Hello,

We make terminal blocks for control cabinets. Our customers keep losing controller inputs to lightning on the field wiring. We need a pluggable surge protector that clips onto a DIN rail and guards two 48 V DC signal wires (53 V at most) with a shared reference. We expect to sell 100,000 a year at a middle price.

Cabinets are full. A unit may take 7 mm of rail, 120 mm across it and 110 mm of height from the rail's underside. The rail is EN 60715 TH 35-7.5, and it is the only earth. Units go on by hand and come off with a screwdriver.

Three wires enter at one end and three leave at the other, in screw terminals for 0.2 to 4 mm² (gauges A3 and B3 of IEC 60947-1). Fitters use a 0.6 x 3.5 mm blade, set to 0.6 N·m.

Each signal wire carries 220 mA at up to 65 °C, and a unit may give off 0.3 W. It must survive 5 kA (8/20 µs) on both lines at once, the top of category C2 in IEC 61643-21. It may let through 800 V to earth, and 200 V between a wire and the reference. A very fast 630 mA fuse protects each line upstream.

The part that wears out must be changed live, without tools or a break in the signal, and its release may take 10 N. One for another voltage must make no contact, even when pushed with 30 N.

Protection that fails short must free its signal wire, show this on top, and block our monitor's light beam. The beam is 2 mm wide and runs along the row, 62.2 mm above the rail's underside and 14.3 mm from the rail's centre, towards the controller's wires.

It must be finger-safe (IP20), in V-0 plastics. We mould and stamp in house. Our moulds can have one side slide at most, and our line does no gluing or plastic welding.

Regards

# The design

**Two kinds of suppressor, with a resistor between**

No single component meets the surge figures. A 90 V gas tube carries 10 kA, but on a front of 1 kV/µs it sparks over only at about 600 V, three times what the inputs stand. A 3 kW suppressor diode starts to clamp at about 66 V, but 5,000 A x 66 V is already 330 kW. So the diode sits at the controller's end, the tube at the field end, and a resistor joins them.

With 1.65 ohms, a slow surge fires the tube when the diode carries (90 - 66) / 1.65 = 15 A, or 1 kW. The heat is 2 x 0.22² x 1.65 = 0.16 W. The 0.3 W limit would allow 3.1 ohms, but a lower value leaves room for a higher current. Two 3.3 ohm resistors side by side share the load. A second tube joins the reference to the rail.

**The signal stays in the base**

If the signal ran through the plug, changing it would need contacts that close before others open. I keep the resistors and all three through paths on the base board. The plug holds only what lies across the lines: two diodes and a three-electrode tube. These need five card fingers.

**Six terminals in one slice**

Three clamps abreast would be at least 3 x 4.7 = 14.1 mm wide, twice the limit. I stack them in steps instead, three on each side, each 13.8 mm lower and 8.8 mm further out than the last. Every wire enters from the end, and every screw is reached from above.

The clamp sets the width: a 0.6 mm back wall, a 4.7 mm yoke with 0.2 mm of play in all, and a 0.7 mm front wall make 6.2 mm.

**The clamp**

A screw that turns directly on the wire would cut the strands of a 0.2 mm² conductor. Here the M3 screw bears on a fixed brass bar and draws a folded steel yoke upwards, which squeezes the wire under the bar. The yoke travels 2.8 mm, from fully open to shut. The entry is 3.0 mm wide, and passes the 2.8 x 2.4 mm and 2.7 mm round gauges.

At 0.6 N·m the screw pushes with about 0.6 / (0.2 x 0.003) = 1,000 N. One 0.8 mm lip would hold 1.6 turns of thread, so two lips are tapped together for 3.2 turns. The yoke is case-hardened. A seat in the housing, 0.1 mm under the screw head, limits the screwdriver's push on the bar.

**Contacts for 10 kA**

The reference finger returns the current of both lines. It gets two forks and each line finger gets one, so that no prong carries more than 2.5 kA. The forks are flat blanks of 0.8 mm phosphor bronze standing on edge. A folded spring of thin strip would press as well, but with less metal in the path. Each prong yields 0.18 mm, for an estimated 7 N. With friction of 0.3, the plug pulls out at about 12 x 7 x 0.3 = 25 N.

**Letting go of a shorted diode**

A copper bridge joins each diode to its line, held by tin-bismuth solder that melts at 138 °C. A spring presses a slider against it with 1.7 N. When the joint melts, the bridge moves 4 mm along and the branch opens. The spring keeps 1.0 N at the end, which holds the gap open.

Either slider also pushes a common flag. One vane of it fills the window on top, and a shutter covers the 3 mm light hole. Mechanical signalling needs no supply. The sliders and flag are glass-filled PBT, which stays stiff beside the hot joint.

**Latch and coding**

The lever rocks on a 1 mm thick web, so it needs no pin or return spring. Six degrees over 3.3 mm of web strain it by 1 x 0.105 / (2 x 3.3) = 1.6%. The hook, 14 mm from the web, lifts 1.4 mm and clears its 0.9 mm overlap.

A key under the plug has two pegs, placed by voltage, and a socket on the base has matching holes. The wrong pegs land on the socket's plate and hold the card 0.6 mm short of the forks.

**Foot and earth**

The foot is part of the housing: a fixed hook on one side, and on the other a catch on two spring arms, reaching 1.1 mm under the flange. A separate metal foot would add a piece and its fitting. Snapping on strains the arms by an estimated 3%, which rules out glass-filled resin; the housing is unfilled PA6 V0.

For earth, two toothed bronze forks bite the flange with an estimated 18 N a tooth. They hang on slim necks, and follow the flange while the base is swung on.

**Making the pieces**

At 100,000 a year, moulds and progressive dies pay. The housing, cover and plug halves are moulded across the width, with 0.5 degrees of draft and mostly 0.8 mm walls. Only the base cover needs a slide, for its six screw bores. It closes with 21 snap hooks and ten pegs that crush into their holes. Two openings for other versions are blanked by the cover.

Bars, forks, yokes and bridges are stamped, and the screws are cold headed. Gas tubes, resistors and diodes are bought; the resistors and diodes are not drawn.

**Order of assembly**

1. Solder bars, forks, earth forks and tube to the base board. The pins of bars and forks fill their holes corner to corner, which keeps them in line.
2. Run the screws into the yokes and slip these over the bars.
3. Lay the set and the coding socket into the housing, and snap the cover on.
4. Solder the tube and bridges to the plug board.
5. Lay flag, lever, key, sliders and springs into the shell. Two fixture pins through the board draw the sliders back 0.5 mm while the bridges enter. Withdraw the pins and snap the cover on.
6. Insert the plug.

**Check against the brief**

- Size: met, 6.2 mm of rail, 105.8 mm across and 100 mm high.
- Rail: the sizes fit. Snapping on by hand and release by screwdriver are to be tested. The belly dips 2.7 mm into the trough and the strap runs 0.9 mm above the mounting plate, so no cable can lie there.
- Wires: met for both gauges. The clamp shuts to within 0.1 mm, and the thinnest wire is 0.5 mm thick.
- 0.6 N·m: to be tested. The yoke's floor is the weak spot, estimated to fold at 1,500 N.
- Screw access: the 0.6 x 3.5 mm blade fits the 3.6 mm bores and 0.7 mm slots. The lever overhangs terminal 4, whose screw is turned with the plug out.
- 220 mA and 0.3 W: met, 0.16 W. Warming at 65 °C is to be tested.
- 5 kA on both lines: to be tested.
- 800 V to earth: 600 + 66 = 666 V by calculation at 1 kV/µs; to be tested. A C2 surge can rise faster and fire the tube at a higher voltage, so the tube must be chosen by its sparkover on that front.
- 200 V to the reference: to be tested. If the line tube also waits until 600 V, the diode briefly carries (600 - 66) / 1.65 = 320 A and clamps higher. Its voltage at that current must be worked out before release; if it exceeds 200 V, the resistance must rise, within the 3.1 ohms that the heat allows.
- Live change without tools or a break: met for what the plug holds. Missed for the earth tube, which wears too, as it carries the surge of both lines, but is soldered into the base. Before release it must move into the plug, with a sixth card finger and forks for 10 kA to the rail. The model still has it in the base.
- Release force: met by calculation. Rocking the lever takes 3,000 x 0.36 x 0.105 / 3.3 = 34 N·mm, or 5 N at the pad's lower end, 7 mm from the web. Pulling the freed plug out of its forks then takes the 25 N above.
- Wrong plug: to be tested. The pegs' tips stand 30 N, at 36 MPa; a much harder push will dent them. But the key sits 16 mm to the left of the card's middle, so a push also tilts the plug within the play of its seat, which may use up most of the 0.6 mm. The tilt at the largest play is still to be worked out; if a finger can reach its fork, the pegs must be longer.
- Failing short: missed for the gas tube, which has no disconnect. For a diode it is missed by calculation: behind a 630 mA fuse, a short of 0.5 ohm makes only 0.63² x 0.5 = 0.2 W. Even at 150 K/W this warms the joint by 30 K, and from 65 °C it needs 73 K to melt. Before release, line tube and diodes need a trip that works on the small current the fuse lets through, pushes the flag and is tested to stand the surge. The model still lacks this trip. Without it, a failed tube or diode can block its signal unseen. There is no reset.
- Flag and beam: missed for these shorts, as no slider travels. Once one has, both work: the shutter moves 4 mm across the 3 mm hole, which lies on the beam, 62.2 mm up and 14.3 mm from the rail's centre.
- IP20 and V-0: met. No opening to a live part is more than 5 mm wide, so a 12 mm finger stays out, and all mouldings are V-0 grades.
- One slide, no glue or welding: met.
- Middle price: not costed.

design.py (build123d, millimetres) builds the pieces and their assembly, and ends with product, the parts list, where each made piece names the folder of its shop programs. Its other words: bodies: what moves as one, the first standing still; joins: how the copies of a body hold; joints: a tree, each at 0 in the pose drawn; after: joints that move first; holds_by: the pair that keeps a setting, or hand, or load; flexible: thin and springy; stops: copies that meet at the end of a range; couples: gears, screws, belts and cables; followers: pushed along until they touch; springs: their two ends; order: each copy with the way it comes from, and how far; show: about six seconds of the product at work; stands: false if it is held, hung or bolted down; mounted: what a wall, door or bench holds; comes_out: pulls right out; prop: only held or worked on; limbs: a latch, tab or flap that bends as part of its piece; yearly: how many are made in a year; spec: the ratings, loads, sizes and flows of such a product; turn: leaves its place by turning; tools: tool points with their payload. Part 1 of 2:

FILE: design.py
"""Pluggable DIN rail surge protector for two 48 V signal wires.

Pieces are drawn lying on their back: X along the product, Y up from the rail's underside, Z from the back face to the front.
"""
from functools import cache

from build123d import *

CUT = Mode.SUBTRACT

# Mouldings
WIDTH, SKIN, RIM, BASE_RIM, DRAFT = 6.2, 0.8, 0.8, 0.85, 0.5
MID, INNER = WIDTH / 2, WIDTH - SKIN
EDGE_R = 0.2
BARB, BARB_L, BARB_PLAY = 0.3, 1.3, 0.1  # the covers' snap hooks
BASE_LEDGE, BASE_HOOK_T, PLUG_LEDGE, PLUG_HOOK_T = 4.8, 0.9, 4.1, 0.7
POST_D, PEG_D = 3, 1.3

# Top-hat rail EN 60715 TH 35-7.5, and the foot that fits it
RAIL_X, RAIL_W, RAIL_H, RAIL_T, TROUGH, RAIL_R, RAIL_L = -5.8, 35, 7.5, 1, 27, 0.8, 10
# The foot's belly hangs beside the rail, lower than its flanges. Its strap runs under the belly, and sags as the catch opens.
RECESS, LIP, CATCH_REACH, STRAP_LOW, STRAP_HIGH, STRAP_T, BELLY = 35.15, RAIL_H - 1.15, 1.1, 0.9, 1.3, 0.9, 3.2
HOOK_X, CATCH_X = RAIL_X - RECESS / 2, RAIL_X + RECESS / 2
CATCH_TIP = RAIL_X + RAIL_W / 2 - CATCH_REACH

# Terminals 1 to 6: side, screw axis and top face. Heights in a terminal count from its top face.
TOP, AXIS, STEP_X, STEP_Y, FLANK_R = 54.2, 28.1, 8.8, 13.8, 52
SIDES = [[(side, side * (AXIS + n * STEP_X), TOP - n * STEP_Y) for n in range(3)] for side in (1, -1)]
TERMINALS = SIDES[0] + SIDES[1]
BORE, COLLAR_H, LINTEL, SILL, POCKET = 3.6, 2.7, 0.95, 2.9, 2.55
POCKET_BACK, POCKET_FRONT = SKIN - 0.2, INNER + 0.1  # the side walls are sunk beside yokes and screw heads
BORE_EDGE = [(0, -COLLAR_H), (BORE / 2, -COLLAR_H), (BORE / 2 + 0.03, -0.3), (BORE / 2 + 0.2, 0)]
THREAD, PITCH, SCREW_L, HEAD_D, HEAD_H, SLOT_W, SLOT_H = 3, 0.5, 6.1, 4.5, 1, 0.7, 0.7
BAR_TOP, BAR_T, BAR_W, BAR_PINS, BAR_PIN_W = -9.9, 0.8, 2.6, (-6.4, -10.4), 1.2
HEAD_SEAT, SEAT_T = BAR_TOP + SCREW_L - 0.1, 0.8  # takes the screwdriver's push off the bar
SERRATIONS, SERRATION = (-2, -1.2, -0.4, 0.4, 1.2), (0.3, 1.3, 0.2)
OPENING, THROAT_W = 2.8, 3  # wire entry for gauges A3 and B3 of IEC 60947-1, 2.8 x 2.4 and 2.7 round
THROAT_END, OUTER_HOOK = 3.7, 4.85  # outward from the screw's axis
ROOF = BAR_TOP - BAR_T
FLOOR = ROOF - OPENING
YOKE_L, YOKE_W, YOKE_T, YOKE_R, YOKE_ROOM, LIP_GAP = 4.8, 4.7, 0.8, 0.4, 3.7, 0.5
TONGUE_W, LOCK_W, LOCK_PLAY = 2.4, 2.6, 0.05  # the lower lip's tongue, and its window in the far wall
TAIL_W, TAIL_L, RELIEF_X, RELIEF_Y = 2, 2.8, 1.15, 0.6
POCKET_END = FLOOR - YOKE_T - 0.05

# Plug and its seat
SHOULDER, SEAT, KEY_SEAT, PLUG_LEFT, PLUG_RIGHT, GUIDE_X = 65.8, 46.5, 53, -24.6, 9.1, 7.5
KEY_X, KEY_L, KEY_T, KEY_GAP, LUG_AT = -20.4, 6.5, 1.25, 0.1, 1.5
KEY_TOP = KEY_SEAT + 2 * KEY_T + KEY_GAP
CODE, CODE_D, CODE_L = [(-1.5, 0.8), (1.5, -0.8)], 1.4, 4  # pegs, placed by voltage, that stop a wrong plug 0.6 above the sockets
LIGHT, LIGHT_D, LIGHT_HOLE = (-20.1, 62.2), 4, 3  # light path of a remote monitor, through shell and board
WINDOW, WINDOW_TOP = (-22.6, -19.6, 95, 99), 4.7  # status window
GRIP_Y, GRIP_PITCH, GRIP_RIBS = 76.5, 2.5, 7
SLOT_PAIRS = [(-1.1, 80), (-1.1, 90.5)]
PLUG_HOOKS = [(x, y + s * 0.7, -90 * s, 3.7) for x, y in SLOT_PAIRS for s in (1, -1)]
PIVOT, WEB_T, LEVER_W, LEVER_SWING, HORN_X, NOSE_Y = (-24, 75), 1, 4.3, 6, -24.75, 61.5
ANCHOR_X, ANCHOR_T, ANCHOR_LOW, ANCHOR_HIGH, PAD_STOP = -22.2, 1.2, 72.5, 81.3, -23.1
PLUG_POSTS = [(5.1, 52), (-12.9, 52), (-23.1, 69.2), (-25.2, 93.2)]
PLUG_GATE_X = 4.7  # shell and cover are gated under the tongue

# Boards and contacts
BOARD_Z, BOARD_T, PIN_END = 1.7, 1, 1
DECK, CARD_Z = BOARD_Z + BOARD_T, BOARD_Z + BOARD_T / 2
CARD_X, CARD_W, CARD_END, CARD_PITCH, TWIN = -4.3, 16.2, 42.2, 2.8, 1.8
# The middle finger returns the surge of both lines, and has two forks: no prong carries more than 2.5 kA.
FORKS = sorted(CARD_X + s * (TWIN / 2 + n * CARD_PITCH) for s in (-1, 1) for n in range(3))
FORK_T, FORK_PINS, FORK_PIN_W, FORK_NIP, CONTACT_Y = 0.8, (31.9, 28.3), 0.9, 0.18, 44.4  # 7 N a prong
EARTH_T, EARTH_NIP, TOOTH_X, EARTH_Y = 0.8, 0.15, -20.7, 12.5  # 18 N a tooth, 2.6 in from the flange's edge
EARTH_PEGS, EARTH_HOLE = [(-29, EARTH_Y), (-25, EARTH_Y)], 1.6
BOARD_PEGS, PEG_HOLE = [(-24, 22.5), (24, 22.5), (12.5, 41)], 1.8
# A pin's corners fill its hole, which keeps bars and forks in line while they are soldered.
BAR_HOLE, BAR_HOLES = 1.45, [[(x + side * u, y + BAR_TOP - BAR_T / 2) for u in BAR_PINS] for side, x, y in TERMINALS]
FORK_HOLE, FORK_HOLES = 1.2, [[(x, y) for y in FORK_PINS] for x in FORKS]
TUBE_D, LEAD_D, LEAD_PITCH, LEAD_L = 5, 0.8, 3.3, 5.2
EARTH_TUBE, EARTH_TUBE_L, LINE_TUBE, LINE_TUBE_L = (-5, EARTH_Y), 5, (-2, 60.3), 7.6
LEAD_HOLE, LEAD_HOLES = 1, [(LINE_TUBE[0] + n * LEAD_PITCH, LINE_TUBE[1] - LEAD_L) for n in (-1, 0, 1)]

# Thermal disconnects and flag
FLAG_Y, TRIP, COCK = 80, 4, 0.5
CHANNELS = [FLAG_Y + 5.25, FLAG_Y - 5.25]
DIODES = [(-8.4, FLAG_Y + s * 11.7) for s in (1, -1)]
NOSE_X, HEEL_X, HEEL_L, SLIDER_W, SLIDER_TOP, ROD_D, ROD_L, STEM_W = -13.2, -2.7, 1.4, 3.9, 4.6, 1.5, 9, 1.2
RUN_LOW, RUN_HIGH, SPRING_Z = DECK + 0.1, INNER - 0.15, (DECK + INNER) / 2
BRIDGE_X, BRIDGE_L, BRIDGE_W, BRIDGE_H, BRIDGE_T = -9.1, 4.6, 1.6, 1.8, 0.3
# Two pins reach through the board and draw the sliders back by COCK, while the board goes down on them and its bridges enter.
COCK_HOLE = 1.2
COCK_HOLES = [(HEEL_X - HEEL_L + COCK - COCK_HOLE / 2, y) for y in CHANNELS]
FLAG_SEAT, FLAG_FOOT, FLAG_TOP, SPRING_PLAY = -20.2, 60, 95.9, 0.2
TRIP_D, TRIP_WIRE, TRIP_FITTED, TRIP_FREE = 2.4, 0.25, 11, 21  # 1.7 N on the solder, 1 N when tripped
FLAG_D, FLAG_WIRE, FLAG_FITTED, FLAG_FREE = 1.6, 0.15, 15.5, 19  # 0.1 to 0.3 N; too narrow to go on a slider's rod

# Front face of the base
PORTS = [(12, SHOULDER), (18.9, TOP)]  # blanked openings
PORT_D, POCKET_FLOOR = 4, 4.2
GATES, GATE_D, DIMPLE_D = [(s * 40.3, 29.4) for s in (-1, 1)], 1.4, 4.2
SOCKET_PEGS = [(CARD_X - 8.5, 40.6), (CARD_X + 8.5, 40.6)]
SOLE_POSTS = [(-4, 7), (17.6, 5.2), (31.5, 5.2)]  # hold the cover's edge along the rail
BASE_HOOKS = [  # x, y, the way the barb points, length of the slot
    *[(x + s * OUTER_HOOK, y - 5.35, 90 - 90 * s, 3.7) for s, x, y in TERMINALS],
    *[(x - s * 4.2, y - 2.15, 90 - 90 * s, 3.2) for s, x, y in TERMINALS if y < TOP],
    *[(x - 4.4, y - 5.5, 62, 3.2) for s, x, y in TERMINALS[1:3]],
    *[(x + 3.5, y - 6.8, 180, 3.2) for s, x, y in TERMINALS[4:]],
    (-23.45, 50.9, 0, 3.2), (-46, 8.9, -90, 4.2), (45.9, 8.9, -90, 3.2),
    (23.4, 50, 90, 3.2), (15.6, 48.8, 0, 3.2), (13.9, 57.3, 180, 3.2), (13.6, 61.1, 180, 2.8)]

# Outlines, as corners with their radii
BASE_TOP = [
    (24.9, TOP, 0.4), (24.6, TOP - 1, 0.3), (22.3, TOP - 1, 0.3), (22, TOP, 0.4), (16.3, TOP, 0.3), FLANK_R, (15.1, SHOULDER, 0.5),
    (6.9, SHOULDER, 1), (6.4, SEAT, 1), (-14.3, SEAT, 1), (-14.4, KEY_SEAT, 1), (-23.9, KEY_SEAT), (-23.9, SHOULDER, 0.3),
    (-25.4, SHOULDER, 0.3), FLANK_R, (-26.8, TOP, 0.3)]
BASE_SOLE = [
    (-52.45, 8, 0.6), (-45, 4.4, 2), (-28.5, 1.5, 2), (-20.5, 1.5, 0.6), (-19.7, 5.4, 2.5), (-22.3, LIP), (HOOK_X, LIP), (HOOK_X, RAIL_H),
    (-22, RAIL_H), (-21.6, RAIL_H + 0.35), (-17, RAIL_H + 0.35), (-16.6, RAIL_H),
    (-14.3, RAIL_H, 1), (-12.7, 4.8, 1.5), (4.9, 4.8, 1.5), (6.5, RAIL_H, 1), (10.4, RAIL_H, 0.3)]
BASE_BELLY = [(15.4, 10.8, 0.3), (15.4, BELLY, 1), (46.4, BELLY, 1)]
# The spring foot hangs on two arms: the inner one carries the catch, the outer one the release tab.
FOOT_EDGE = [
    (8.9, 13.3, 0.5), (9.95, 13.6, 0.5), (CATCH_X, RAIL_H), (CATCH_X, LIP, 0.2), (CATCH_TIP, LIP, 0.2), 7.5, (13.1, STRAP_LOW, 1.5),
    (52.9, STRAP_HIGH, 1), (52.9, 4.6, 0.7), (50.4, 4.6, 0.3), (49.75, 2.2, 0.45), (48.7, 2.2, 0.45), (51.45, 11.7, 0.6), (52.6, 11.8, 0.3)]
FOOT_GAP = [
    (10.8, 13.6, 0.5), (12.05, 8.8, 5), (12.55, 7.6), (12.9, 5.9, 0.5), (11.5, 4.8, 1), 6.5, (13.5, STRAP_LOW + STRAP_T, 0.8),
    (47.7, STRAP_HIGH + STRAP_T, 0.6), (48.8, 5.1, 10), (50.7, 12, 0.5), (49.65, 12.3, 0.5), *BASE_BELLY[::-1], (12.8, 10.8), (11.9, 13.6, 0.5)]
CORNER_POCKET = [(-49.2, 12.6, 0.4), (-52, 11.7, 0.3), (-51.7, 8.4, 0.3), (-49, 7.2, 0.4), (-49, 10.3), (-49.2, 10.8)]
HEEL_POCKET = [(7, 8.4, 0.2), (9.3, 8.4, 0.2), (8.6, 10.7, 0.2), (7.9, 9.3, 1), (7, 9, 0.2)]
CELLS = [[(x + s * u, y + v) for s, x, y in half for u, v in ((-3.4, -0.5), (-3.4, -15.3), (2, -15.3), (2, -14.3))][1:-2] for half in SIDES]
BASE_ROOM = [
    (-48.25, 11.3), (-48.25, 6.9), (-44.8, 5.3), (-28.4, 2.4), (-21.3, 2.4), (-21.1, 4.4), (-24.2, 4.4), (-24.2, 8.7),
    (-14, 8.7), (-12.2, 5.7), (4.4, 5.7), (6, 8.7), (7.9, 11.5), (7.9, 14.5), (12.6, 14.5), (13.5, 11.7),
    (16.3, 11.7), (16.3, BELLY + BASE_RIM), (45.8, BELLY + BASE_RIM), (48.25, 10.2), (48.25, 11.3), *CELLS[0][::-1],
    (24.7, 52.4), (21.6, 52.4), (21.3, TOP - BASE_RIM), (15.4, TOP - BASE_RIM), (15.2, 59.5), (14.3, SHOULDER - BASE_RIM),
    (8.6, SHOULDER - BASE_RIM), (8.6, SEAT - BASE_RIM), (-15.2, SEAT - BASE_RIM), (-15.2, KEY_SEAT - BASE_RIM), (-24.7, KEY_SEAT - BASE_RIM), *CELLS[1]]
PLUG_EDGE = [
    (-23.8, KEY_TOP), (-17, KEY_TOP, 0.2), (-17, KEY_SEAT + 0.1), (-14.3, KEY_SEAT + 0.1, 1.1), (-14.2, SEAT + 0.1, 0.9),
    (6.3, SEAT + 0.1, 0.9), (6.8, SHOULDER, 0.9), (PLUG_RIGHT, SHOULDER), (PLUG_RIGHT, 95.2, 0.6), (10.4, 96, 0.5),
    (10.4, 97.7, 0.5), (8.9, 97.7, 0.4), (8.9, 96, 0.2), (2.7, 96.5, 0.2), (2.9, 97.7, 0.4), (0.4, 100, 0.8), 100,
    (-26.9, 96.2, 1.5), (-26.9, 91.6, 2.5), (PLUG_LEFT, 89.3), (PLUG_LEFT, SHOULDER), (-23.8, SHOULDER)]
PLUG_ROOM = [
    (-23, KEY_TOP + RIM), (-16.2, KEY_TOP + RIM), (-16.2, 53.9), (-13.4, 53.9), (-13.4, 47.4), (5.5, 47.4), (6, SHOULDER + RIM),
    (PLUG_RIGHT - RIM, SHOULDER + RIM), (PLUG_RIGHT - RIM, 95.2), (1.9, 95.7), (1.9, 97.4), (0.1, 99.2), 99, (-26.1, 95.6, 0.7),
    (-26.1, 92.2), (-24.4, 90.4), (PAD_STOP + RIM, 90.4), (PAD_STOP + RIM, 82.2), (FLAG_SEAT, 82.2), (FLAG_SEAT, 71.7), (-23.8, 71.7),
    (-23.8, SHOULDER + RIM), (-23, SHOULDER + RIM)]

# Stamped contacts, as corners with their radii
PIN = [(-1, DECK + 0.1), (-1, PIN_END), (1, PIN_END), (1, DECK + 0.1)]
BAR_EDGE = [
    (2.4, MID - BAR_W / 2, 0.4), (2.4, MID + BAR_W / 2, 0.4), (-2.7, MID + BAR_W / 2, 0.4), (-2.7, INNER - 0.1, 0.4),
    (BAR_PINS[1] - BAR_PIN_W / 2, INNER - 0.1, 0.4),
    *[(x + s * BAR_PIN_W / 2, z, 0.4) for x in BAR_PINS[::-1] for s, z in PIN][1:],
    (-4.2, DECK, 0.3), (-4.2, MID - BAR_W / 2, 0.4)]
FORK_PRONG = [(42, 0.6, 2), (CONTACT_Y - 1, 0.6, 0.5), (CONTACT_Y, BOARD_T / 2 - FORK_NIP - 0.04, 0.8), (45.5, 0.65, 0.2), (45.5, 1.1, 0.2), (42, 1.25, 2)]
FORK_EDGE = [
    *[(y, CARD_Z - off, r) for y, off, r in FORK_PRONG[::-1]], (35.4, 2.55, 0.35), (35.4, 3.3, 0.35), *[(y, CARD_Z + off, r) for y, off, r in FORK_PRONG],
    (35, 5, 0.5), (FORK_PINS[1] - FORK_PIN_W / 2, 5, 0.3),
    *[(y + s * FORK_PIN_W / 2, z, 0.3) for y in FORK_PINS[::-1] for s, z in PIN][1:],
    (34, DECK, 0.3), (34, 0.95, 0.3)]
# The earth fork floats on a slim neck, and follows the flange as the base is swung onto the rail.
EARTH_PRONG = [(-31.5, 0.55, 0.5), (-23.6, 1.05, 0.5), (TOOTH_X - 0.8, 1.05, 0.4), (TOOTH_X, RAIL_T / 2 - EARTH_NIP - 0.07, 0.3), (TOOTH_X + 1, 0.85, 0.3),
               (TOOTH_X + 1, 2.1, 0.4), (-31, 3.2, 2), (-34.5, 3.2, 0.8), (-34.5, 0.65, 0.6)]
EARTH_EDGE = [
    *[(x, RAIL_H - RAIL_T / 2 - off, r) for x, off, r in EARTH_PRONG[::-1]], *[(x, RAIL_H - RAIL_T / 2 + off, r) for x, off, r in EARTH_PRONG],
    (-38.8, 7.65, 0.8), (-38.8, 11, 0.8), (-23, 11, 0.5), (-23, 14, 0.5), (-30.5, 14, 0.5), (-31.5, 13, 0.5), (-40.8, 13, 2), (-40.8, 6.35, 1.5)]


def outline(*points):
    """A face through corners (x, y) or (x, y, fillet). A lone number makes that side an arc of this radius."""
    with BuildSketch() as face:
        with BuildLine():
            start, radius = points[0][:2], 0
            for point in (*points[1:], points[0]):
                if isinstance(point, tuple):
                    RadiusArc(start, point[:2], -radius) if radius else Line(start, point[:2])
                    start, radius = point[:2], 0
                else:
                    radius = point
        make_face()
        for x, y, r in (p for p in points if isinstance(p, tuple) and len(p) == 3):
            fillet(face.vertices().sort_by_distance((x, y, 0))[0], r)
    return face.sketch


def rect(x0, x1, y0, y1, r=0, at=((0, 0),)):
    """A rectangle with corner radius r, at each of the places."""
    with BuildSketch() as face:
        with Locations(*at), Locations(((x0 + x1) / 2, (y0 + y1) / 2)):
            RectangleRounded(x1 - x0, y1 - y0, r) if r else Rectangle(x1 - x0, y1 - y0)
    return face.sketch


def discs(d, at):
    with BuildSketch() as face:
        with Locations(*at):
            Circle(d / 2)
    return face.sketch


def posts(at, play=0):
    half = POST_D / 2 + play
    return rect(-half, half, -half, half, 0.5 + play, at)


def lug_window(y):
    return rect(-0.6, 0.6, -0.5, 0.5, at=[(KEY_X, y)])


def card_slot(play):
    return rect(-CARD_W / 2 - play, CARD_W / 2 + play, -2, 2, at=[(CARD_X, SEAT)])


def gate_relief(depth):
    """A notch in the seat that takes the stubs of the plug's gates, so that its shoulders land"""
    return rect(-0.9, 0.9, -depth, 1, at=[(PLUG_GATE_X, SEAT)])


def tube_relief(place, length):
    """A gas tube is thicker than the room between the side walls, and lies in a cradle in each"""
    return Solid.make_cylinder(TUBE_D / 2 + 0.05, length + 0.6, Plane((place[0] - length / 2 - 0.3, place[1], MID), x_dir=(0, 1, 0), z_dir=(1, 0, 0)))


def each_terminal(sketch):
    """A sketch whose X points outward from the screw, at all six terminals."""
    face = sketch.face()
    return Sketch([Pos(x, y) * (face if side > 0 else -(Rot(0, 180, 0) * face)) for side, x, y in TERMINALS])


def each_hook(hooks, inset, y0, y1):
    """A rectangle at each hook, inset from the ends of its slot; Y is the way the barb points."""
    return Sketch([Pos(x, y) * Rot(0, 0, way - 90) * rect(inset - length / 2, length / 2 - inset, y0, y1).face() for x, y, way, length in hooks])


def prism(sketch, start, end, mode=Mode.ADD, drafted=False):
    """Extrudes a sketch from one Z to another; if drafted, it narrows on the way."""
    solids = extrude(Pos(0, 0, start) * sketch, end - start, dir=(0, 0, 1), mode=Mode.PRIVATE).solids()
    if drafted:
        neutral = Plane((0, 0, start), z_dir=(0, 0, end - start))
        solids = [s.draft(s.faces().filter_by(Plane.XY, reverse=True), neutral, DRAFT) for s in solids]
    add(solids, mode=mode)


def base_edge(riser):
    """From terminal 3 over the top and down to the rail's right flange. A riser shorter than a step leaves a sloping fin."""
    right, left = [[p for s, x, y in half for p in ((x + s * 5.7, y, 0.6), FLANK_R, (x + s * 7.2, y - riser, 0.3))] for half in SIDES]
    return [*right[::-1], *BASE_TOP, *left[:-1], *BASE_SOLE]


def blank(edge):
    """The solid outside of a housing, from its open back to its rounded front."""
    with BuildPart() as body:
        prism(outline(*edge), SKIN, WIDTH, drafted=True)
        fillet(body.faces().sort_by(Axis.Z)[-1].edges(), EDGE_R)
    return body.part


@cache
def hook(length, ledge, thickness):
    under, tip = ledge + BARB_PLAY, ledge + BARB_L
    with BuildPart() as arm:
        prism(rect(0.15 - length / 2, length / 2 - 0.15, -0.03 - thickness, -0.03), SKIN, tip, drafted=True)
        with BuildSketch(Plane.YZ):
            Polygon((-0.2, SKIN), (-0.03, SKIN), (0, under), (BARB, under), (BARB, under + 0.4), (-0.2, tip), align=None)
        extrude(amount=length / 2 - 0.7, both=True)
        with BuildSketch(Plane.YZ):  # the back slopes, so that the bent tip clears its slot
            Polygon((-0.65, tip), (-1, tip), (-1, ledge - 1), align=None)
        extrude(amount=length, both=True, mode=CUT)
    return arm.part


def barb_windows(hooks):
    return Sketch() + each_hook(hooks, 0.7, -0.03, 1).faces()


def add_hooks(hooks, ledge, thickness):
    """Snap hooks on a cover, each with a window under its barb."""
    prism(barb_windows(hooks), 0, SKIN, CUT)
    add([Pos(x, y) * Rot(0, 0, way - 90) * hook(length, ledge, thickness) for x, y, way, length in hooks])


def add_pegs(places, start, end):
    """Hexagonal pegs on a cover, whose corners crush 0.2 in the round holes of the posts."""
    with BuildPart() as peg:
        with BuildSketch(Plane.XY.offset(start)):
            RegularPolygon(PEG_D / 2 + 0.1, 6)
        extrude(amount=end - start)
        chamfer(peg.edges().group_by(Axis.Z)[-1], 0.3)
    add([Pos(place) * peg.part for place in places])


def funnel_cheeks(face, grow):
    """The wedges on a side wall's inner face that narrow the wire entries to their throats."""
    rise = (INNER - SKIN - THROAT_W) / 2
    with BuildPart() as wedge:
        for x, low, high, thick in ((POCKET + 0.05, FLOOR, ROOF, rise), (THROAT_END, FLOOR, ROOF, rise), (6.1, -13.75, -8, 0.1)):
            with BuildSketch(Plane.YZ.offset(x)):
                add(rect(low - grow, high + grow, -thick, thick))
        loft(ruled=True)
    half = Keep.TOP if face < MID else Keep.BOTTOM
    return [Pos(x, y, face) * (Rot(0, 90 - 90 * side, 0) * wedge.part).split(Plane.XY, half) for side, x, y in TERMINALS]


def upright(y):
    """A sketch plane across a screw's axis at height y: its X is X, its Y is Z from the middle, and it looks down."""
    return Plane((0, y, MID), x_dir=(1, 0, 0), z_dir=(0, -1, 0))


@cache
def base_outside():
    with BuildPart() as body:
        add(blank([*base_edge(STEP_Y), *FOOT_EDGE]))
        prism(outline(*FOOT_GAP) + outline(*CORNER_POCKET), WIDTH, SKIN, CUT, True)
    return body.part


def hollow(sketch):
    """Cuts a drafted room into a housing, from its open back to its front wall."""
    prism(sketch, SKIN, INNER, CUT, True)


def cut_terminals():
    """Yoke pockets with slots for bar and tail, wire funnels, seats for the screw heads and windows for the collars."""
    over, under, ledge = BAR_TOP + 0.15, ROOF - 0.15, -STEP_Y - 0.08
    hollow(each_terminal(outline((-POCKET, 0.02), (-POCKET, over), (-3.6, over), (-3.6, under), (-POCKET, under), (-POCKET, POCKET_END),
                                 (1.1, POCKET_END), (1.1, -15.5), (POCKET, -15.5), (POCKET, 0.02))))
    prism(each_terminal(rect(0.05 - POCKET, POCKET - 0.05, POCKET_END + 0.2, HEAD_SEAT - SEAT_T)), INNER, POCKET_FRONT, CUT)
    for mouth in (rect(-POCKET - 0.3, POCKET + 0.3, POCKET_END - 0.3, -6.8), rect(-4, -2, under - 0.3, over + 0.3)):  # lead-ins
        extrude(Pos(0, 0, SKIN) * each_terminal(mouth), 0.7, taper=30, mode=CUT)
    hollow(each_terminal(outline((2, FLOOR), (THROAT_END, FLOOR), (6.2, ledge), (8, ledge), (8, -7.1), (7, -7.1), (THROAT_END, ROOF), (2, ROOF))))
    add(funnel_cheeks(INNER, 0.2))
    hollow(each_terminal(rect(3.4, OUTER_HOOK, -8.5, -BASE_RIM)))
    with BuildPart() as seat:  # open to the back, where the screw comes in
        for top, bottom, r in ((-SILL, HEAD_SEAT, HEAD_D / 2 + 0.2), (HEAD_SEAT, HEAD_SEAT - SEAT_T, THREAD / 2 + 0.15)):
            with BuildSketch(upright(top)):
                add(rect(-POCKET - 0.05, POCKET + 0.05, SKIN - MID, MID - 0.2))
                add(rect(-r, r, -MID, 0), mode=CUT)
                Circle(r, mode=CUT)
            extrude(amount=top - bottom)
    prism(each_terminal(rect(-1.5, 1.5, HEAD_SEAT, -SILL)), INNER, POCKET_FRONT, CUT)
    add([Pos(x, y) * seat.part for side, x, y in TERMINALS])
    prism(each_terminal(rect(-2.4, 2.4, -SILL, -LINTEL, 0.3)), INNER, WIDTH, CUT)


def cut_ports():
    """Two openings that only other versions use: a round mouth on top, a slot for the cover's blanking plate, a pocket under it."""
    for x, y in PORTS:
        with BuildSketch(upright(y + 0.1)) as mouth:
            add(rect(x - 2.1, x + 2.1, -6, PORT_D / 2, PORT_D / 2))
        extrude(mouth.sketch, RIM + 0.2, mode=CUT)
    prism(rect(-2.2, 2.2, -2.9, -0.85, at=PORTS) - rect(-1.15, 1.15, -3, -1.85, at=PORTS), INNER, WIDTH, CUT)
    pockets = rect(-2, 1.1, -5.9, -3.4, at=PORTS[:1]) + Pos(PORTS[1]) * outline((-2, -3.4), (-2, -5.9), (1.3, -5.9), (2.2, -5.1), (2.2, -3.4))
    prism(pockets, POCKET_FLOOR, WIDTH, CUT)
    prism(pockets & discs(5, [(x + 1.5, y - 6.8) for x, y in PORTS]), POCKET_FLOOR - RIM, POCKET_FLOOR, CUT)


def make_base_housing():
    with BuildPart() as housing:
        add(base_outside())
        hollow(outline(*BASE_ROOM) - posts(SOLE_POSTS))
        prism(each_hook(BASE_HOOKS, 0, 0, 1.4), BASE_LEDGE - 0.9, INNER)  # ledges for the cover's hooks
        prism(rect(-2.85, 3, -6.75, -2.55, at=PORTS), 2.5, INNER)  # bosses behind the ports' pockets
        cut_terminals()
        cut_ports()
        # Plug seat: latch channel with its nose, guide groove, key notch, card slot and barriers between the sockets
        hollow(outline((-28, TOP - 0.08), (HORN_X, TOP - 0.08), (HORN_X, NOSE_Y), (-26, NOSE_Y), (-26, 62), (HORN_X, 65), (HORN_X, 67), (-28, 67)))
        hollow(rect(6, GUIDE_X + 0.2, 47.7, 67) + rect(-2.4, 2.4, -1, 1, at=[(KEY_X, KEY_SEAT)]))
        prism(card_slot(0.2), SKIN, DECK + 0.15, CUT)
        prism(gate_relief(2), SKIN, BOARD_Z + 0.2, CUT)
        prism(rect(-0.5, 0.5, 35.5, CARD_END - 0.2, at=[(x + CARD_PITCH / 2, 0) for x in FORKS[:2] + FORKS[3:5]]), DECK, INNER)
        # Foot: screwdriver notch, the narrower outer arm, a stop 1.5 behind the catch, and the way out for the earth contacts
        prism(rect(51, 52.1, 2.3, 5), SKIN, INNER - 0.4, CUT, True)
        prism(outline((48.4, 4.8), (49.8, 4.8), (51.6, 10.5), (50, 10.5)), SKIN, 2.8, CUT)
        prism(rect(14.3, 15.8, 5.6, 7.2, 0.3), SKIN, 2.8)
        prism(rect(-25, TOOTH_X + 1.3, 4.1, 9), SKIN, DECK + EARTH_T + 0.1, CUT)
        # Posts for the cover's pegs; two show as holes in the front
        prism(discs(POST_D, BOARD_PEGS) + discs(POST_D - 0.4, SOCKET_PEGS), DECK, INNER)
        prism(discs(POST_D, EARTH_PEGS), DECK + EARTH_T, INNER)
        prism(discs(PEG_D, BOARD_PEGS + EARTH_PEGS + SOLE_POSTS), SKIN, INNER, CUT)
        prism(discs(PEG_D, SOCKET_PEGS), DECK, WIDTH, CUT)
        add(tube_relief(EARTH_TUBE, EARTH_TUBE_L), mode=CUT)
        # Front face: T-slots, small windows, heel pocket, gate dimples and the sunk field round the upper port
        prism(each_hook(BASE_HOOKS, 0, -BASE_HOOK_T - BARB, 0), SKIN, WIDTH, CUT)
        prism(each_hook(BASE_HOOKS, 0.6, 0, 0.55), BASE_LEDGE, WIDTH, CUT)
        prism(rect(21.8, 24.6, 51.3, 52.3, 0.3) + lug_window(KEY_SEAT - LUG_AT), INNER, WIDTH, CUT)
        prism(rect(-32.6, -28, 6.4, 7.6, 0.2) + rect(-1.3, 1.3, -0.8, 0.8, 0.2, [(-25.3, y) for y in (4, 10)]), INNER, WIDTH, CUT)
        prism(rect(-0.8, 0.8, -3, -RIM, 0.75, [(s * (AXIS + 4.2), TOP) for s in (1, -1)]), INNER, WIDTH, CUT)
        prism(outline(*HEEL_POCKET), POCKET_FLOOR, WIDTH, CUT)
        prism(discs(DIMPLE_D, GATES) - discs(GATE_D, GATES), WIDTH - 0.2, WIDTH, CUT)
        prism(outline((9.4, 59.3, 0.3), (15.3, 59.3, 0.3), (14.6, 65.3, 0.3), (9.4, 65.3, 0.3)), WIDTH - 0.1, WIDTH, CUT)
    return housing.part


def collar():
    """Guides the screwdriver, and keeps the screw in by its head."""
    half = POCKET - 0.12
    with BuildPart() as tube:
        prism(rect(-half, half, -COLLAR_H, -LINTEL), SKIN, INNER + 0.35, drafted=True)  # bulges into the front's window
        fillet(tube.faces().sort_by(Axis.Z)[-1].edges().filter_by(Axis.Y), 2.3)
        prism(rect(-half, half, -LINTEL - 0.15, 0), SKIN, INNER - 0.03, drafted=True)
        with BuildSketch(Plane.XY.offset(MID)):
            Polygon((0, 0), *BORE_EDGE, align=None)
        revolve(axis=Axis((0, 0, MID), (0, 1, 0)), mode=CUT)
    return tube.part


def make_base_cover():
    with BuildPart() as cover:
        prism(outline(*base_edge(12.4), (9.4, 11.7), (12.3, 11.7), (12.7, 10.8), *BASE_BELLY, (49.45, 11.7), (52.5, 11.8)) - lug_window(KEY_SEAT - LUG_AT), 0, SKIN)
        prism(gate_relief(0.5), 0, SKIN, CUT)
        prism(each_terminal(rect(-POCKET, POCKET, POCKET_END, -COLLAR_H)), POCKET_BACK, SKIN, CUT)
        add_hooks(BASE_HOOKS, BASE_LEDGE, BASE_HOOK_T)
        with Locations(*[(x, y) for side, x, y in TERMINALS]):
            add(collar())
        add(funnel_cheeks(SKIN, -0.1))
        prism(rect(-2.05, 2.05, -1.8, -0.9, at=PORTS), SKIN, WIDTH - 0.1, drafted=True)  # blanking plates
        for x, y in PORTS:
            with BuildSketch(upright(y)):
                add(rect(x - 2, x + 2, SKIN - MID, -1.2))
                add(discs(PORT_D, [(x, 0)]), mode=CUT)
            extrude(amount=1)
        # Pegs, stand-offs for the board, and a rib behind the card edge
        prism(discs(2.6, BOARD_PEGS + SOCKET_PEGS), SKIN, BOARD_Z)
        add_pegs(BOARD_PEGS + SOCKET_PEGS, BOARD_Z, 4.6)
        add_pegs(EARTH_PEGS, SKIN, 4.8)
        add_pegs(SOLE_POSTS, SKIN, 3.2)
        prism(rect(-CARD_W / 2, CARD_W / 2, -RIM, 0, at=[(CARD_X, SEAT)]), SKIN, BOARD_Z - 0.15)
        add(tube_relief(EARTH_TUBE, EARTH_TUBE_L), mode=CUT)
    return cover.part


def grip_ribs():
    rib = outline((-0.2, -0.7), (0.45, 0, 0.25), (-0.2, 0.7))
    return Sketch() + [Pos(PLUG_RIGHT, GRIP_Y + n * GRIP_PITCH) * rib for n in range(GRIP_RIBS)]


@cache
def plug_outside():
    with BuildPart() as body:
        add(blank(PLUG_EDGE))
        prism(grip_ribs(), SKIN, INNER, drafted=True)
        prism(rect(5.8, GUIDE_X, 48, SHOULDER + 0.4), SKIN + 0.15, INNER - 0.15, drafted=True)  # guide rib
    return body.part


def make_plug_shell():
    right, channels, pivot = PLUG_RIGHT - RIM, [(0, y) for y in CHANNELS], [(ANCHOR_X, PIVOT[1])]
    run, back, web = SLIDER_W / 2 + 0.1, HEEL_X + COCK, WEB_T / 2 + 0.15
    bore, nest = TRIP_D / 2 + SPRING_PLAY, FLAG_D / 2 + SPRING_PLAY
    with BuildPart() as shell:
        add(plug_outside())
        hollow(outline(*PLUG_ROOM) - posts(PLUG_POSTS))
        prism(discs(PEG_D, PLUG_POSTS), SKIN, 3.5, CUT)
        prism(rect(*WINDOW), SKIN, WINDOW_TOP, CUT, True)
        # Recess for the lever's pad, pocket for its anchor, key notch and card slot
        hollow(rect(-26, PAD_STOP, 73.5, 89.7) + rect(-2, 0, -web, web, at=pivot)
               + rect(ANCHOR_X - 0.1, ANCHOR_X + ANCHOR_T + 0.1, ANCHOR_LOW - 0.1, ANCHOR_HIGH + 0.1))
        hollow(rect(-0.65, 0.65, -2, 2, at=[(KEY_X, KEY_TOP)]))
        prism(card_slot(0.1), SKIN, DECK, CUT)
        # Channels and stops for the sliders and the flag, and ledges for the cover's hooks
        prism(rect(NOSE_X, back + SKIN, -run - SKIN, run + SKIN, at=channels) + rect(HEEL_X, right + 0.2, -bore - SKIN, bore + SKIN, at=channels)
              - rect(NOSE_X, back, -run, run, at=channels) - rect(NOSE_X, right + 1, -bore, bore, at=channels), DECK, INNER)
        prism(rect(NOSE_X, HEEL_X - HEEL_L - TRIP, -0.4, 0.4, at=channels), SLIDER_TOP + 0.15, INNER)
        prism(rect(FLAG_SEAT - 0.2, NOSE_X - STEM_W - TRIP, 0, SKIN, at=[(0, FLAG_Y + nest), (0, FLAG_Y - nest - SKIN)]), DECK, INNER)
        # A rail under the shutter and one over the vane keep the flag square when one slider alone pushes it
        prism(rect(-23.2, NOSE_X, FLAG_FOOT - 0.1 - SKIN, FLAG_FOOT - 0.1), SPRING_Z, INNER)
        prism(outline((-25, FLAG_TOP + 0.1), (-18.3, FLAG_TOP + 0.1), (-18.3, 97.7), (-25, 96.3)), WINDOW_TOP, INNER)
        prism(rect(-4, 4, -3.5, 3.5, 0.5, DIODES), INNER, INNER + 0.2, CUT)  # room over the diodes
        prism(rect(-2.3, 2.3, -0.7, 0.7, at=SLOT_PAIRS), PLUG_LEDGE - 0.7, INNER)
        prism(rect(-2.3, 2.3, -1.8, 1.8, at=SLOT_PAIRS) - rect(-3, 3, -0.35, 0.35, at=SLOT_PAIRS), PLUG_LEDGE, WIDTH, CUT)
        prism(discs(LIGHT_D, [LIGHT]) + lug_window(KEY_TOP + LUG_AT), INNER, WIDTH, CUT)
        add(tube_relief(LINE_TUBE, LINE_TUBE_L), mode=CUT)
    return shell.part


def make_plug_cover():
    with BuildPart() as cover:
        prism(outline(*PLUG_EDGE) + grip_ribs() - discs(LIGHT_D, [LIGHT]) - lug_window(KEY_TOP + LUG_AT), 0, SKIN)
        add_hooks(PLUG_HOOKS, PLUG_LEDGE, PLUG_HOOK_T)
        add_pegs(PLUG_POSTS, SKIN, 3.2)
        prism(rect(-CARD_W / 2, CARD_W / 2, 0.1, 0.8, at=[(CARD_X, y) for y in (SEAT, *CHANNELS)]), SKIN, BOARD_Z)  # ribs under the board
        add(tube_relief(LINE_TUBE, LINE_TUBE_L), mode=CUT)
    return cover.part


def make_latch_lever():
    """Rocks on the thin web that ties it to its anchor. Z counts from its middle."""
    y, web, back = PIVOT[1], WEB_T / 2, ANCHOR_X + ANCHOR_T
    anchor = [(ANCHOR_X, y - web, 0.3), (ANCHOR_X, ANCHOR_LOW), (back, ANCHOR_LOW), (back, ANCHOR_HIGH), (ANCHOR_X, ANCHOR_HIGH), (ANCHOR_X, y + web, 0.3)]
    grip = [p for n in range(5) for p in ((-26.9 - 0.25 * n, 88 - 1.4 * n), (-26.65 - 0.25 * n, 87.3 - 1.4 * n))]
    with BuildPart() as lever:
        prism(outline((-27.9, 59.3, 0.5), (-26.4, 59.3), (-25.1, NOSE_Y - 0.8), (-25.1, NOSE_Y - 0.3), (-26.2, NOSE_Y - 0.3), (-26.15, 62.2), (-25.3, 66),
                      (-25.7, y - web, 0.4), *anchor, (-25.3, y + web, 0.4), (-25.6, 82.5, 8), (-25.1, 85), (PLUG_LEFT, 85.4), (PLUG_LEFT, 89.2),
                      (-25.3, 89.2), *grip, (-28, 81.5), (-27.2, 76, 5), (-27.5, 73, 5), (-27.1, 61.2), (-28, 60.8)), 0, LEVER_W / 2, drafted=True)
        prism(outline((-27.8, 81.4), 75, (-27.8, 60.5), (-26.6, 60.5), (-26.6, 81.4)), 0, 0.8)  # stiffening rib
        mirror(about=Plane.XY)
    return lever.part


def coding_plate():
    """Z runs from the plate's seat into the housing, where two lugs sit in the side windows."""
    with BuildPart() as plate:
        prism(rect(-KEY_L / 2, KEY_L / 2, -MID, MID, 0.4) - rect(-0.7, 0.7, -0.9, 0.9, at=[(0, MID), (0, -MID)]), -KEY_T, 0)
        prism(rect(-0.5, 0.5, 0.9 - MID, MID - 0.9), 0, LUG_AT)
        prism(rect(-0.5, 0.5, 0.15 - MID, MID - 0.15), LUG_AT - 0.45, LUG_AT + 0.4)
    return plate.part


def make_coding_key():
    with BuildPart() as key:
        add(coding_plate())
        prism(discs(CODE_D, CODE), -KEY_T, -KEY_T - CODE_L, drafted=True)
        chamfer(key.edges().group_by(Axis.Z)[0], 0.3)
    return key.part


def make_coding_socket():
    with BuildPart() as socket:
        add(coding_plate())
        prism(discs(CODE_D + 0.5, [(-x, y) for x, y in CODE]), -KEY_T, 0, CUT)
    return socket.part


def make_trip_slider():
    """A frame with a window for the bridge and one for the cocking pin, and a rod that keeps the spring straight"""
    window, push = BRIDGE_W / 2 + 0.3, BRIDGE_X + BRIDGE_L / 2
    with BuildPart() as slider:
        prism(rect(NOSE_X, HEEL_X, -SLIDER_W / 2, SLIDER_W / 2) - rect(push - BRIDGE_L - 2 * COCK, push, -window, window), RUN_LOW, SLIDER_TOP)
        chamfer(slider.faces().sort_by(Axis.Z)[0].inner_wires()[0].edges(), 0.3)
        prism(rect(HEEL_X - HEEL_L, HEEL_X, -SLIDER_W / 2, SLIDER_W / 2), RUN_LOW, RUN_HIGH)
        prism(rect(push + 1, HEEL_X - HEEL_L, -window, window), RUN_LOW, RUN_HIGH, CUT)
        with BuildSketch(Plane.YZ.offset(HEEL_X)):
            add(discs(ROD_D, [(0, SPRING_Z)]))
        extrude(amount=ROD_L)
    return slider.part


def make_flag():
    """A stem that both sliders push, a guide round its spring, a vane for the window and a shutter for the light path"""
    seat, nest = FLAG_SEAT + FLAG_FITTED, FLAG_D / 2 + SPRING_PLAY
    with BuildPart() as flag:
        prism(rect(NOSE_X - STEM_W, NOSE_X, FLAG_FOOT, FLAG_TOP) + rect(NOSE_X, seat + 1, FLAG_Y - 2.25, FLAG_Y + 2.25) - rect(-20, seat, FLAG_Y - nest, FLAG_Y + nest), RUN_LOW, RUN_HIGH)
        prism(rect(LIGHT[0] + LIGHT_HOLE / 2 + 0.1, NOSE_X, FLAG_FOOT, 2 * LIGHT[1] - FLAG_FOOT), RUN_HIGH - 1, RUN_HIGH)
        prism(rect(WINDOW[1] + 0.4, NOSE_X - STEM_W + 0.1, FLAG_TOP - 1, FLAG_TOP), RUN_HIGH, SKIN + 0.2, drafted=True)
    return flag.part


def make_disconnect_bridge():
    half, t = BRIDGE_L / 2, BRIDGE_T
    with BuildPart() as bridge:
        with BuildSketch(Plane.XZ):
            add(outline((-half, BRIDGE_H), (-half, 0, 2 * t), (half, 0, 2 * t), (half, BRIDGE_H), (half - t, BRIDGE_H), (half - t, t, t), (t - half, t, t), (t - half, BRIDGE_H)))
        extrude(amount=BRIDGE_W / 2, both=True)
    return bridge.part


def coil(d, wire, length):
    with BuildPart() as spring:
        with BuildSketch():
            Circle(d / 2)
            Circle(d / 2 - wire, mode=CUT)
        extrude(amount=length)
    return spring.part


def make_trip_spring():
    return coil(TRIP_D, TRIP_WIRE, TRIP_FITTED)


def make_flag_spring():
    return coil(FLAG_D, FLAG_WIRE, FLAG_FITTED)


def make_clamp_screw():
    with BuildPart() as screw:
        with BuildSketch(Plane.XZ):
            add(outline((0, 0), (THREAD / 2 - 0.3, 0), (THREAD / 2, 0.3), (THREAD / 2, SCREW_L), (HEAD_D / 2, SCREW_L, 0.2), (HEAD_D / 2, SCREW_L + HEAD_H, 0.2), (0, SCREW_L + HEAD_H)))
        revolve()
        with Locations((0, 0, SCREW_L + HEAD_H)):
            Box(HEAD_D + 1, SLOT_W, 2 * SLOT_H, mode=CUT)
    return screw.part


def make_yoke():
    """A folded cage with two lips tapped together; the lower one locks in the far wall. Z is the screw's axis, from the floor's upper face."""
    # The floor is plain, and only the bar is serrated
    t, r, out = YOKE_T, YOKE_R, YOKE_W / 2
    low, high, end, shoulder = YOKE_ROOM, YOKE_ROOM + t + LIP_GAP, YOKE_L / 2, out - t - LOCK_PLAY
    with BuildPart() as yoke:
        with BuildSketch(Plane.YZ):
            add(outline((shoulder, low), (shoulder, low + t), (-out, low + t, r + t), (-out, -t, r + t), (out, -t, r + t), (out, high + t, r + t),
                        (-out, high + t), (-out, high), (out - t, high, r), (out - t, 0, r), (t - out, 0, r), (t - out, low, r)))
        extrude(amount=end, both=True)
        prism(rect(-LOCK_W / 2, LOCK_W / 2, shoulder, out), low - LOCK_PLAY, low + t + LOCK_PLAY, CUT)
        prism(rect(-t / 2, t / 2, 0, out), low, high + t, CUT)  # relief from the window through the bend
        prism(rect(-TONGUE_W / 2, TONGUE_W / 2, shoulder, out), low, low + t)
        prism(rect(RELIEF_X, end, -out, out), -t, RELIEF_Y, CUT)
        with BuildSketch(Plane.XZ):  # the tail bars the way under the raised yoke
            add(outline((0, 0), (0, -t), (end - t, -t, r), (end - t, -TAIL_L), (end, -TAIL_L), (end, 0, r + t)))
        extrude(amount=TAIL_W / 2, both=True)
        prism(discs(THREAD, [(0, 0)]), BAR_T, high + t, CUT)  # 3.2 turns of hardened thread
    return yoke.part


def flat(edge, thickness, *holes):
    with BuildPart() as sheet:
        with BuildSketch():
            add(outline(*edge))
            for d, places in holes:
                add(discs(d, places), mode=CUT)
        extrude(amount=thickness)
    return sheet.part


def make_current_bar():
    """Grooved on its two faces in turn, so that it serves on either side of the base."""
    width, length, depth = SERRATION
    with BuildPart() as bar:
        add(flat(BAR_EDGE, BAR_T))
        with Locations(*[(x, MID, n % 2 * BAR_T) for n, x in enumerate(SERRATIONS)]):
            Box(width, length, 2 * depth, mode=CUT)
    return bar.part


def make_socket_contact():
    return flat(FORK_EDGE, FORK_T)


def make_earth_contact():
    return flat(EARTH_EDGE, EARTH_T, (EARTH_HOLE, EARTH_PEGS))


def make_base_board():
    steps = [[(x + s * u, y - 8, 0.8) for s, x, y in half for u in (-4.7 - STEP_X, -4.7)][1:] for half in SIDES]
    x, y = EARTH_TUBE
    return flat([(-41, y - 2.1, 1), (x - 2.9, y - 2.1), (x - 2.9, y + 2.9, 0.6), (x + 2.9, y + 2.9, 0.6), (x + 2.9, y - 2.1), (6.3, y - 2.1, 1),
                 (7.3, 11.8), (7.3, 14.9, 0.6), (13.1, 14.9, 0.6), (13.7, 13.1), (41, 13.1, 1),
                 *steps[0][::-1], (8.9, TOP - 8, 1), (8.9, 33.6, 1), (-15.5, 33.6, 1), (-15.5, TOP - 8, 1), *steps[1]], BOARD_T,
                (PEG_HOLE, BOARD_PEGS), (EARTH_HOLE, EARTH_PEGS), (BAR_HOLE, sum(BAR_HOLES, [])), (FORK_HOLE, sum(FORK_HOLES, [])))


def make_plug_board():
    left, right = CARD_X - CARD_W / 2, CARD_X + CARD_W / 2
    with BuildPart() as board:
        with BuildSketch():
            add(outline((left, CARD_END), (right, CARD_END), (right, 47.6, 0.5), (5.3, 47.6), (5.3, 66.9, 1), (8, 66.9), (8, 94.8), (1.4, 94.8, 1), (0.4, 95.8),
                        (-12.6, 95.8), (-13.9, 94.5, 1), (-19.9, 94.5), (-19.9, 66.5, 1), (-22.8, 66.5), (-22.8, 57.8), (-13.1, 57.8, 1), (-13.1, 47.6), (left, 47.6, 0.5)))
            add(posts(PLUG_POSTS[:2], 0.15) + rect(-4.2, 4.2, -2.9, 2.9, 0.6, [LINE_TUBE]) + rect(-2, 2, -1.9, 1.9, 0.6, SLOT_PAIRS), mode=CUT)
            add(discs(LIGHT_HOLE, [LIGHT]) + discs(LEAD_HOLE, LEAD_HOLES) + discs(COCK_HOLE, COCK_HOLES), mode=CUT)
        extrude(amount=BOARD_T)
    return board.part


def make_earth_gas_tube():
    with BuildPart() as tube:
        Cylinder(TUBE_D / 2, EARTH_TUBE_L, rotation=(0, 90, 0))
        Cylinder(LEAD_D / 2, EARTH_TUBE_L + 8, rotation=(0, 90, 0))
    return tube.part


def make_line_gas_tube():
    with BuildPart() as lead:  # bent down through the board
        with BuildLine():
            FilletPolyline((0, 0, 0), (0, -LEAD_L, 0), (0, -LEAD_L, PIN_END - MID), radius=0.6)
        with BuildSketch(Plane.XZ):
            Circle(LEAD_D / 2)
        sweep()
    with BuildPart() as tube:
        Cylinder(TUBE_D / 2, LINE_TUBE_L, rotation=(0, 90, 0))
        with GridLocations(LEAD_PITCH, 0, 3, 1):
            add(lead.part)
    return tube.part


def make_rail():
    t, r, half = RAIL_T, RAIL_R, TROUGH / 2
    with BuildPart() as rail:
        with BuildSketch():
            add(outline((0, 0), (half, 0, r + t), (half, RAIL_H - t, r), (RAIL_W / 2, RAIL_H - t), (RAIL_W / 2, RAIL_H), (half - t, RAIL_H, r + t), (half - t, t, r), (0, t)))
            mirror(about=Plane.YZ)
        extrude(amount=RAIL_L)
    return rail.part

def stand(x=0, y=0, z=0):
    """From the lying frame to the product's."""
    return Rot(90, 0, 0) * Pos(x, y, z)


def at(x, y, z=MID):
    return [x, -z, y]


if __name__ == "__main__":
    screw, yoke, bar, fork = make_clamp_screw(), make_yoke(), make_current_bar(), make_socket_contact()
    earth_fork, slider, bridge, trip_spring = make_earth_contact(), make_trip_slider(), make_disconnect_bridge(), make_trip_spring()
    along_x = Rot(0, 90, 0)
    assembly = Compound(children=[
        stand() * make_base_housing(),  # Base housing-1
        stand() * make_base_cover(),  # Base cover-1
        stand(z=BOARD_Z) * make_base_board(),  # Base board-1
        *[Pos(at(x, y + BAR_TOP, 0)) * Rot(180, 0, 0) * bar if side > 0 else Pos(at(x, y + ROOF, 0)) * Rot(0, 0, 180) * bar for side, x, y in TERMINALS],  # Current bar
        *[Pos(at(x, y + FLOOR)) * Rot(0, 0, 90 - 90 * side) * yoke for side, x, y in TERMINALS],  # Yoke
        *[Pos(at(x, y + BAR_TOP)) * screw for side, x, y in TERMINALS],  # Clamp screw
        *[stand(x - FORK_T / 2) * Plane.YZ.location * fork for x in FORKS],  # Socket contact
        *[stand(z=z) * earth_fork for z in (DECK, BOARD_Z - EARTH_T)],  # Earth contact
        stand(*EARTH_TUBE, MID) * make_earth_gas_tube(),  # Earth gas tube-1
        Pos(at(KEY_X, KEY_SEAT)) * Rot(0, 180, 0) * make_coding_socket(),  # Coding socket-1
        stand() * make_plug_shell(),  # Plug shell-1
        stand() * make_plug_cover(),  # Plug cover-1
        stand(z=BOARD_Z) * make_plug_board(),  # Plug board-1
        stand(*LINE_TUBE, MID) * make_line_gas_tube(),  # Line gas tube-1
        *[stand(BRIDGE_X, y, DECK) * bridge for y in CHANNELS],  # Disconnect bridge
        *[stand(y=y) * slider for y in CHANNELS],  # Trip slider
        *[stand(HEEL_X, y, SPRING_Z) * along_x * trip_spring for y in CHANNELS],  # Trip spring
        stand() * make_flag(),  # Flag-1
        stand(FLAG_SEAT, FLAG_Y, SPRING_Z) * along_x * make_flag_spring(),  # Flag spring-1
        stand(z=MID) * make_latch_lever(),  # Latch lever-1
        Pos(at(KEY_X, KEY_TOP)) * make_coding_key(),  # Coding key-1
        stand(RAIL_X, 0, WIDTH + 0.3 - RAIL_L) * make_rail(),  # Rail-1
    ])

SIX, BOTH = range(1, 7), (1, 2)
BARS = [f"Current bar-{n}" for n in SIX]
SOCKETS = [f"Socket contact-{n}" for n in SIX]
FRONT, BACK, UP, DOWN = [0, -1, 0], [0, 1, 0], [0, 0, 1], [0, 0, -1]
SHUT = OPENING / PITCH * 360
GREY, LIGHT_GREY, GREEN = "#a9aba8 plastic", "#d3d7d6 plastic", "#3fa54f plastic"

product = {
    "name": "DIN rail signal surge protector",
    "yearly": 100000,
    "pieces": {
        "Base housing": {"folder": "base_housing", "material": "PA6 V0", "finish": GREY},
        "Base cover": {"folder": "base_cover", "material": "PA6 V0", "finish": GREY},
        "Plug shell": {"folder": "plug_shell", "material": "PA6 V0", "finish": LIGHT_GREY},
        "Plug cover": {"folder": "plug_cover", "material": "PA6 V0", "finish": LIGHT_GREY},
        "Latch lever": {"folder": "latch_lever", "material": "PA6 V0", "finish": "#f07800 plastic"},
        "Coding key": {"folder": "coding_key", "material": "PA6 V0", "finish": GREEN},
        "Coding socket": {"folder": "coding_socket", "material": "PA6 V0", "finish": GREEN},
        "Trip slider": {"folder": "trip_slider", "material": "PBT-GF30 V0", "finish": "black plastic"},
        "Flag": {"folder": "flag", "material": "PBT-GF30 V0", "finish": "#c8201e plastic"},
        "Clamp screw": {"folder": "clamp_screw", "material": "bolt steel 23MnB4", "finish": "zinc steel",
                        "threads": [{"male": True, "d": THREAD, "pitch": PITCH, "from": [0, 0, 0], "to": [0, 0, SCREW_L - PITCH]}]},
        "Yoke": {"folder": "yoke", "material": "steel DC01", "finish": "zinc steel",
                 "threads": [{"male": False, "d": THREAD, "pitch": PITCH, "from": [0, 0, YOKE_ROOM], "to": [0, 0, YOKE_ROOM + 2 * YOKE_T + LIP_GAP]}]},
        "Current bar": {"folder": "current_bar", "material": "brass C260", "finish": "tin"},
        "Socket contact": {"folder": "socket_contact", "material": "phosphor bronze", "finish": "gold", "flexible": True},
        "Earth contact": {"folder": "earth_contact", "material": "phosphor bronze", "finish": "tin", "flexible": True},
        "Disconnect bridge": {"folder": "disconnect_bridge", "material": "copper ETP", "finish": "tin"},
        "Trip spring": {"folder": "trip_spring", "material": "stainless steel 304", "finish": "stainless steel"},
        "Flag spring": {"folder": "flag_spring", "material": "stainless steel 304", "finish": "stainless steel"},
        "Base board": {"folder": "base_board", "material": "FR4", "finish": "#1d4a26 plastic"},
        "Plug board": {"folder": "plug_board", "material": "FR4", "finish": "#1d4a26 plastic"},
        "Earth gas tube": {"bought": "gas discharge arrester, 2 electrodes, 5 x 5, axial leads, 90 V sparkover, 600 V at 1 kV/us, 10 kA", "material": "ceramic Al2O3", "finish": "white ceramic", "grams": 0.6},
        "Line gas tube": {"bought": "gas discharge arrester, 3 electrodes, 5 x 7.6, formed radial leads, 90 V sparkover, 10 kA", "material": "ceramic Al2O3", "finish": "white ceramic", "grams": 0.9},
        "Rail": {"bought": "DIN rail EN 60715 TH 35-7.5, sample 10 long", "material": "steel DC01", "finish": "zinc steel", "prop": True}},
    "bodies": {
        "base": ["Base housing-1"],
        "plug": ["Plug shell-1", "Plug cover-1", "Plug board-1", "Line gas tube-1", "Latch lever-1", "Coding key-1", "Trip spring-1", "Trip spring-2", "Flag spring-1"],
        "flag": ["Flag-1"],
        **{f"slider {n}": [f"Trip slider-{n}", f"Disconnect bridge-{n}"] for n in BOTH},
        **{f"screw {n}": [f"Clamp screw-{n}"] for n in SIX},
        **{f"yoke {n}": [f"Yoke-{n}"] for n in SIX}},
    "joins": [
        *[[*pair, how] for pair in (("Base cover-1", "Base housing-1"), ("Plug cover-1", "Plug shell-1")) for how in ("snap", "press")],
        ["Base housing-1", "Rail-1", "snap"], *[[f"Earth contact-{n}", "Rail-1", "clamp"] for n in BOTH],
        *[[copy, "Base board-1", "solder"] for copy in (*BARS, *SOCKETS, "Earth contact-1", "Earth contact-2", "Earth gas tube-1")],
        ["Line gas tube-1", "Plug board-1", "solder"]],
    "limbs": [{"name": "latch", "of": "Latch lever-1", "box": [[-30, 58, -3], [PIVOT[0], 90, 3]], "at": at(*PIVOT), "axis": BACK, "range": [0, LEVER_SWING]}],
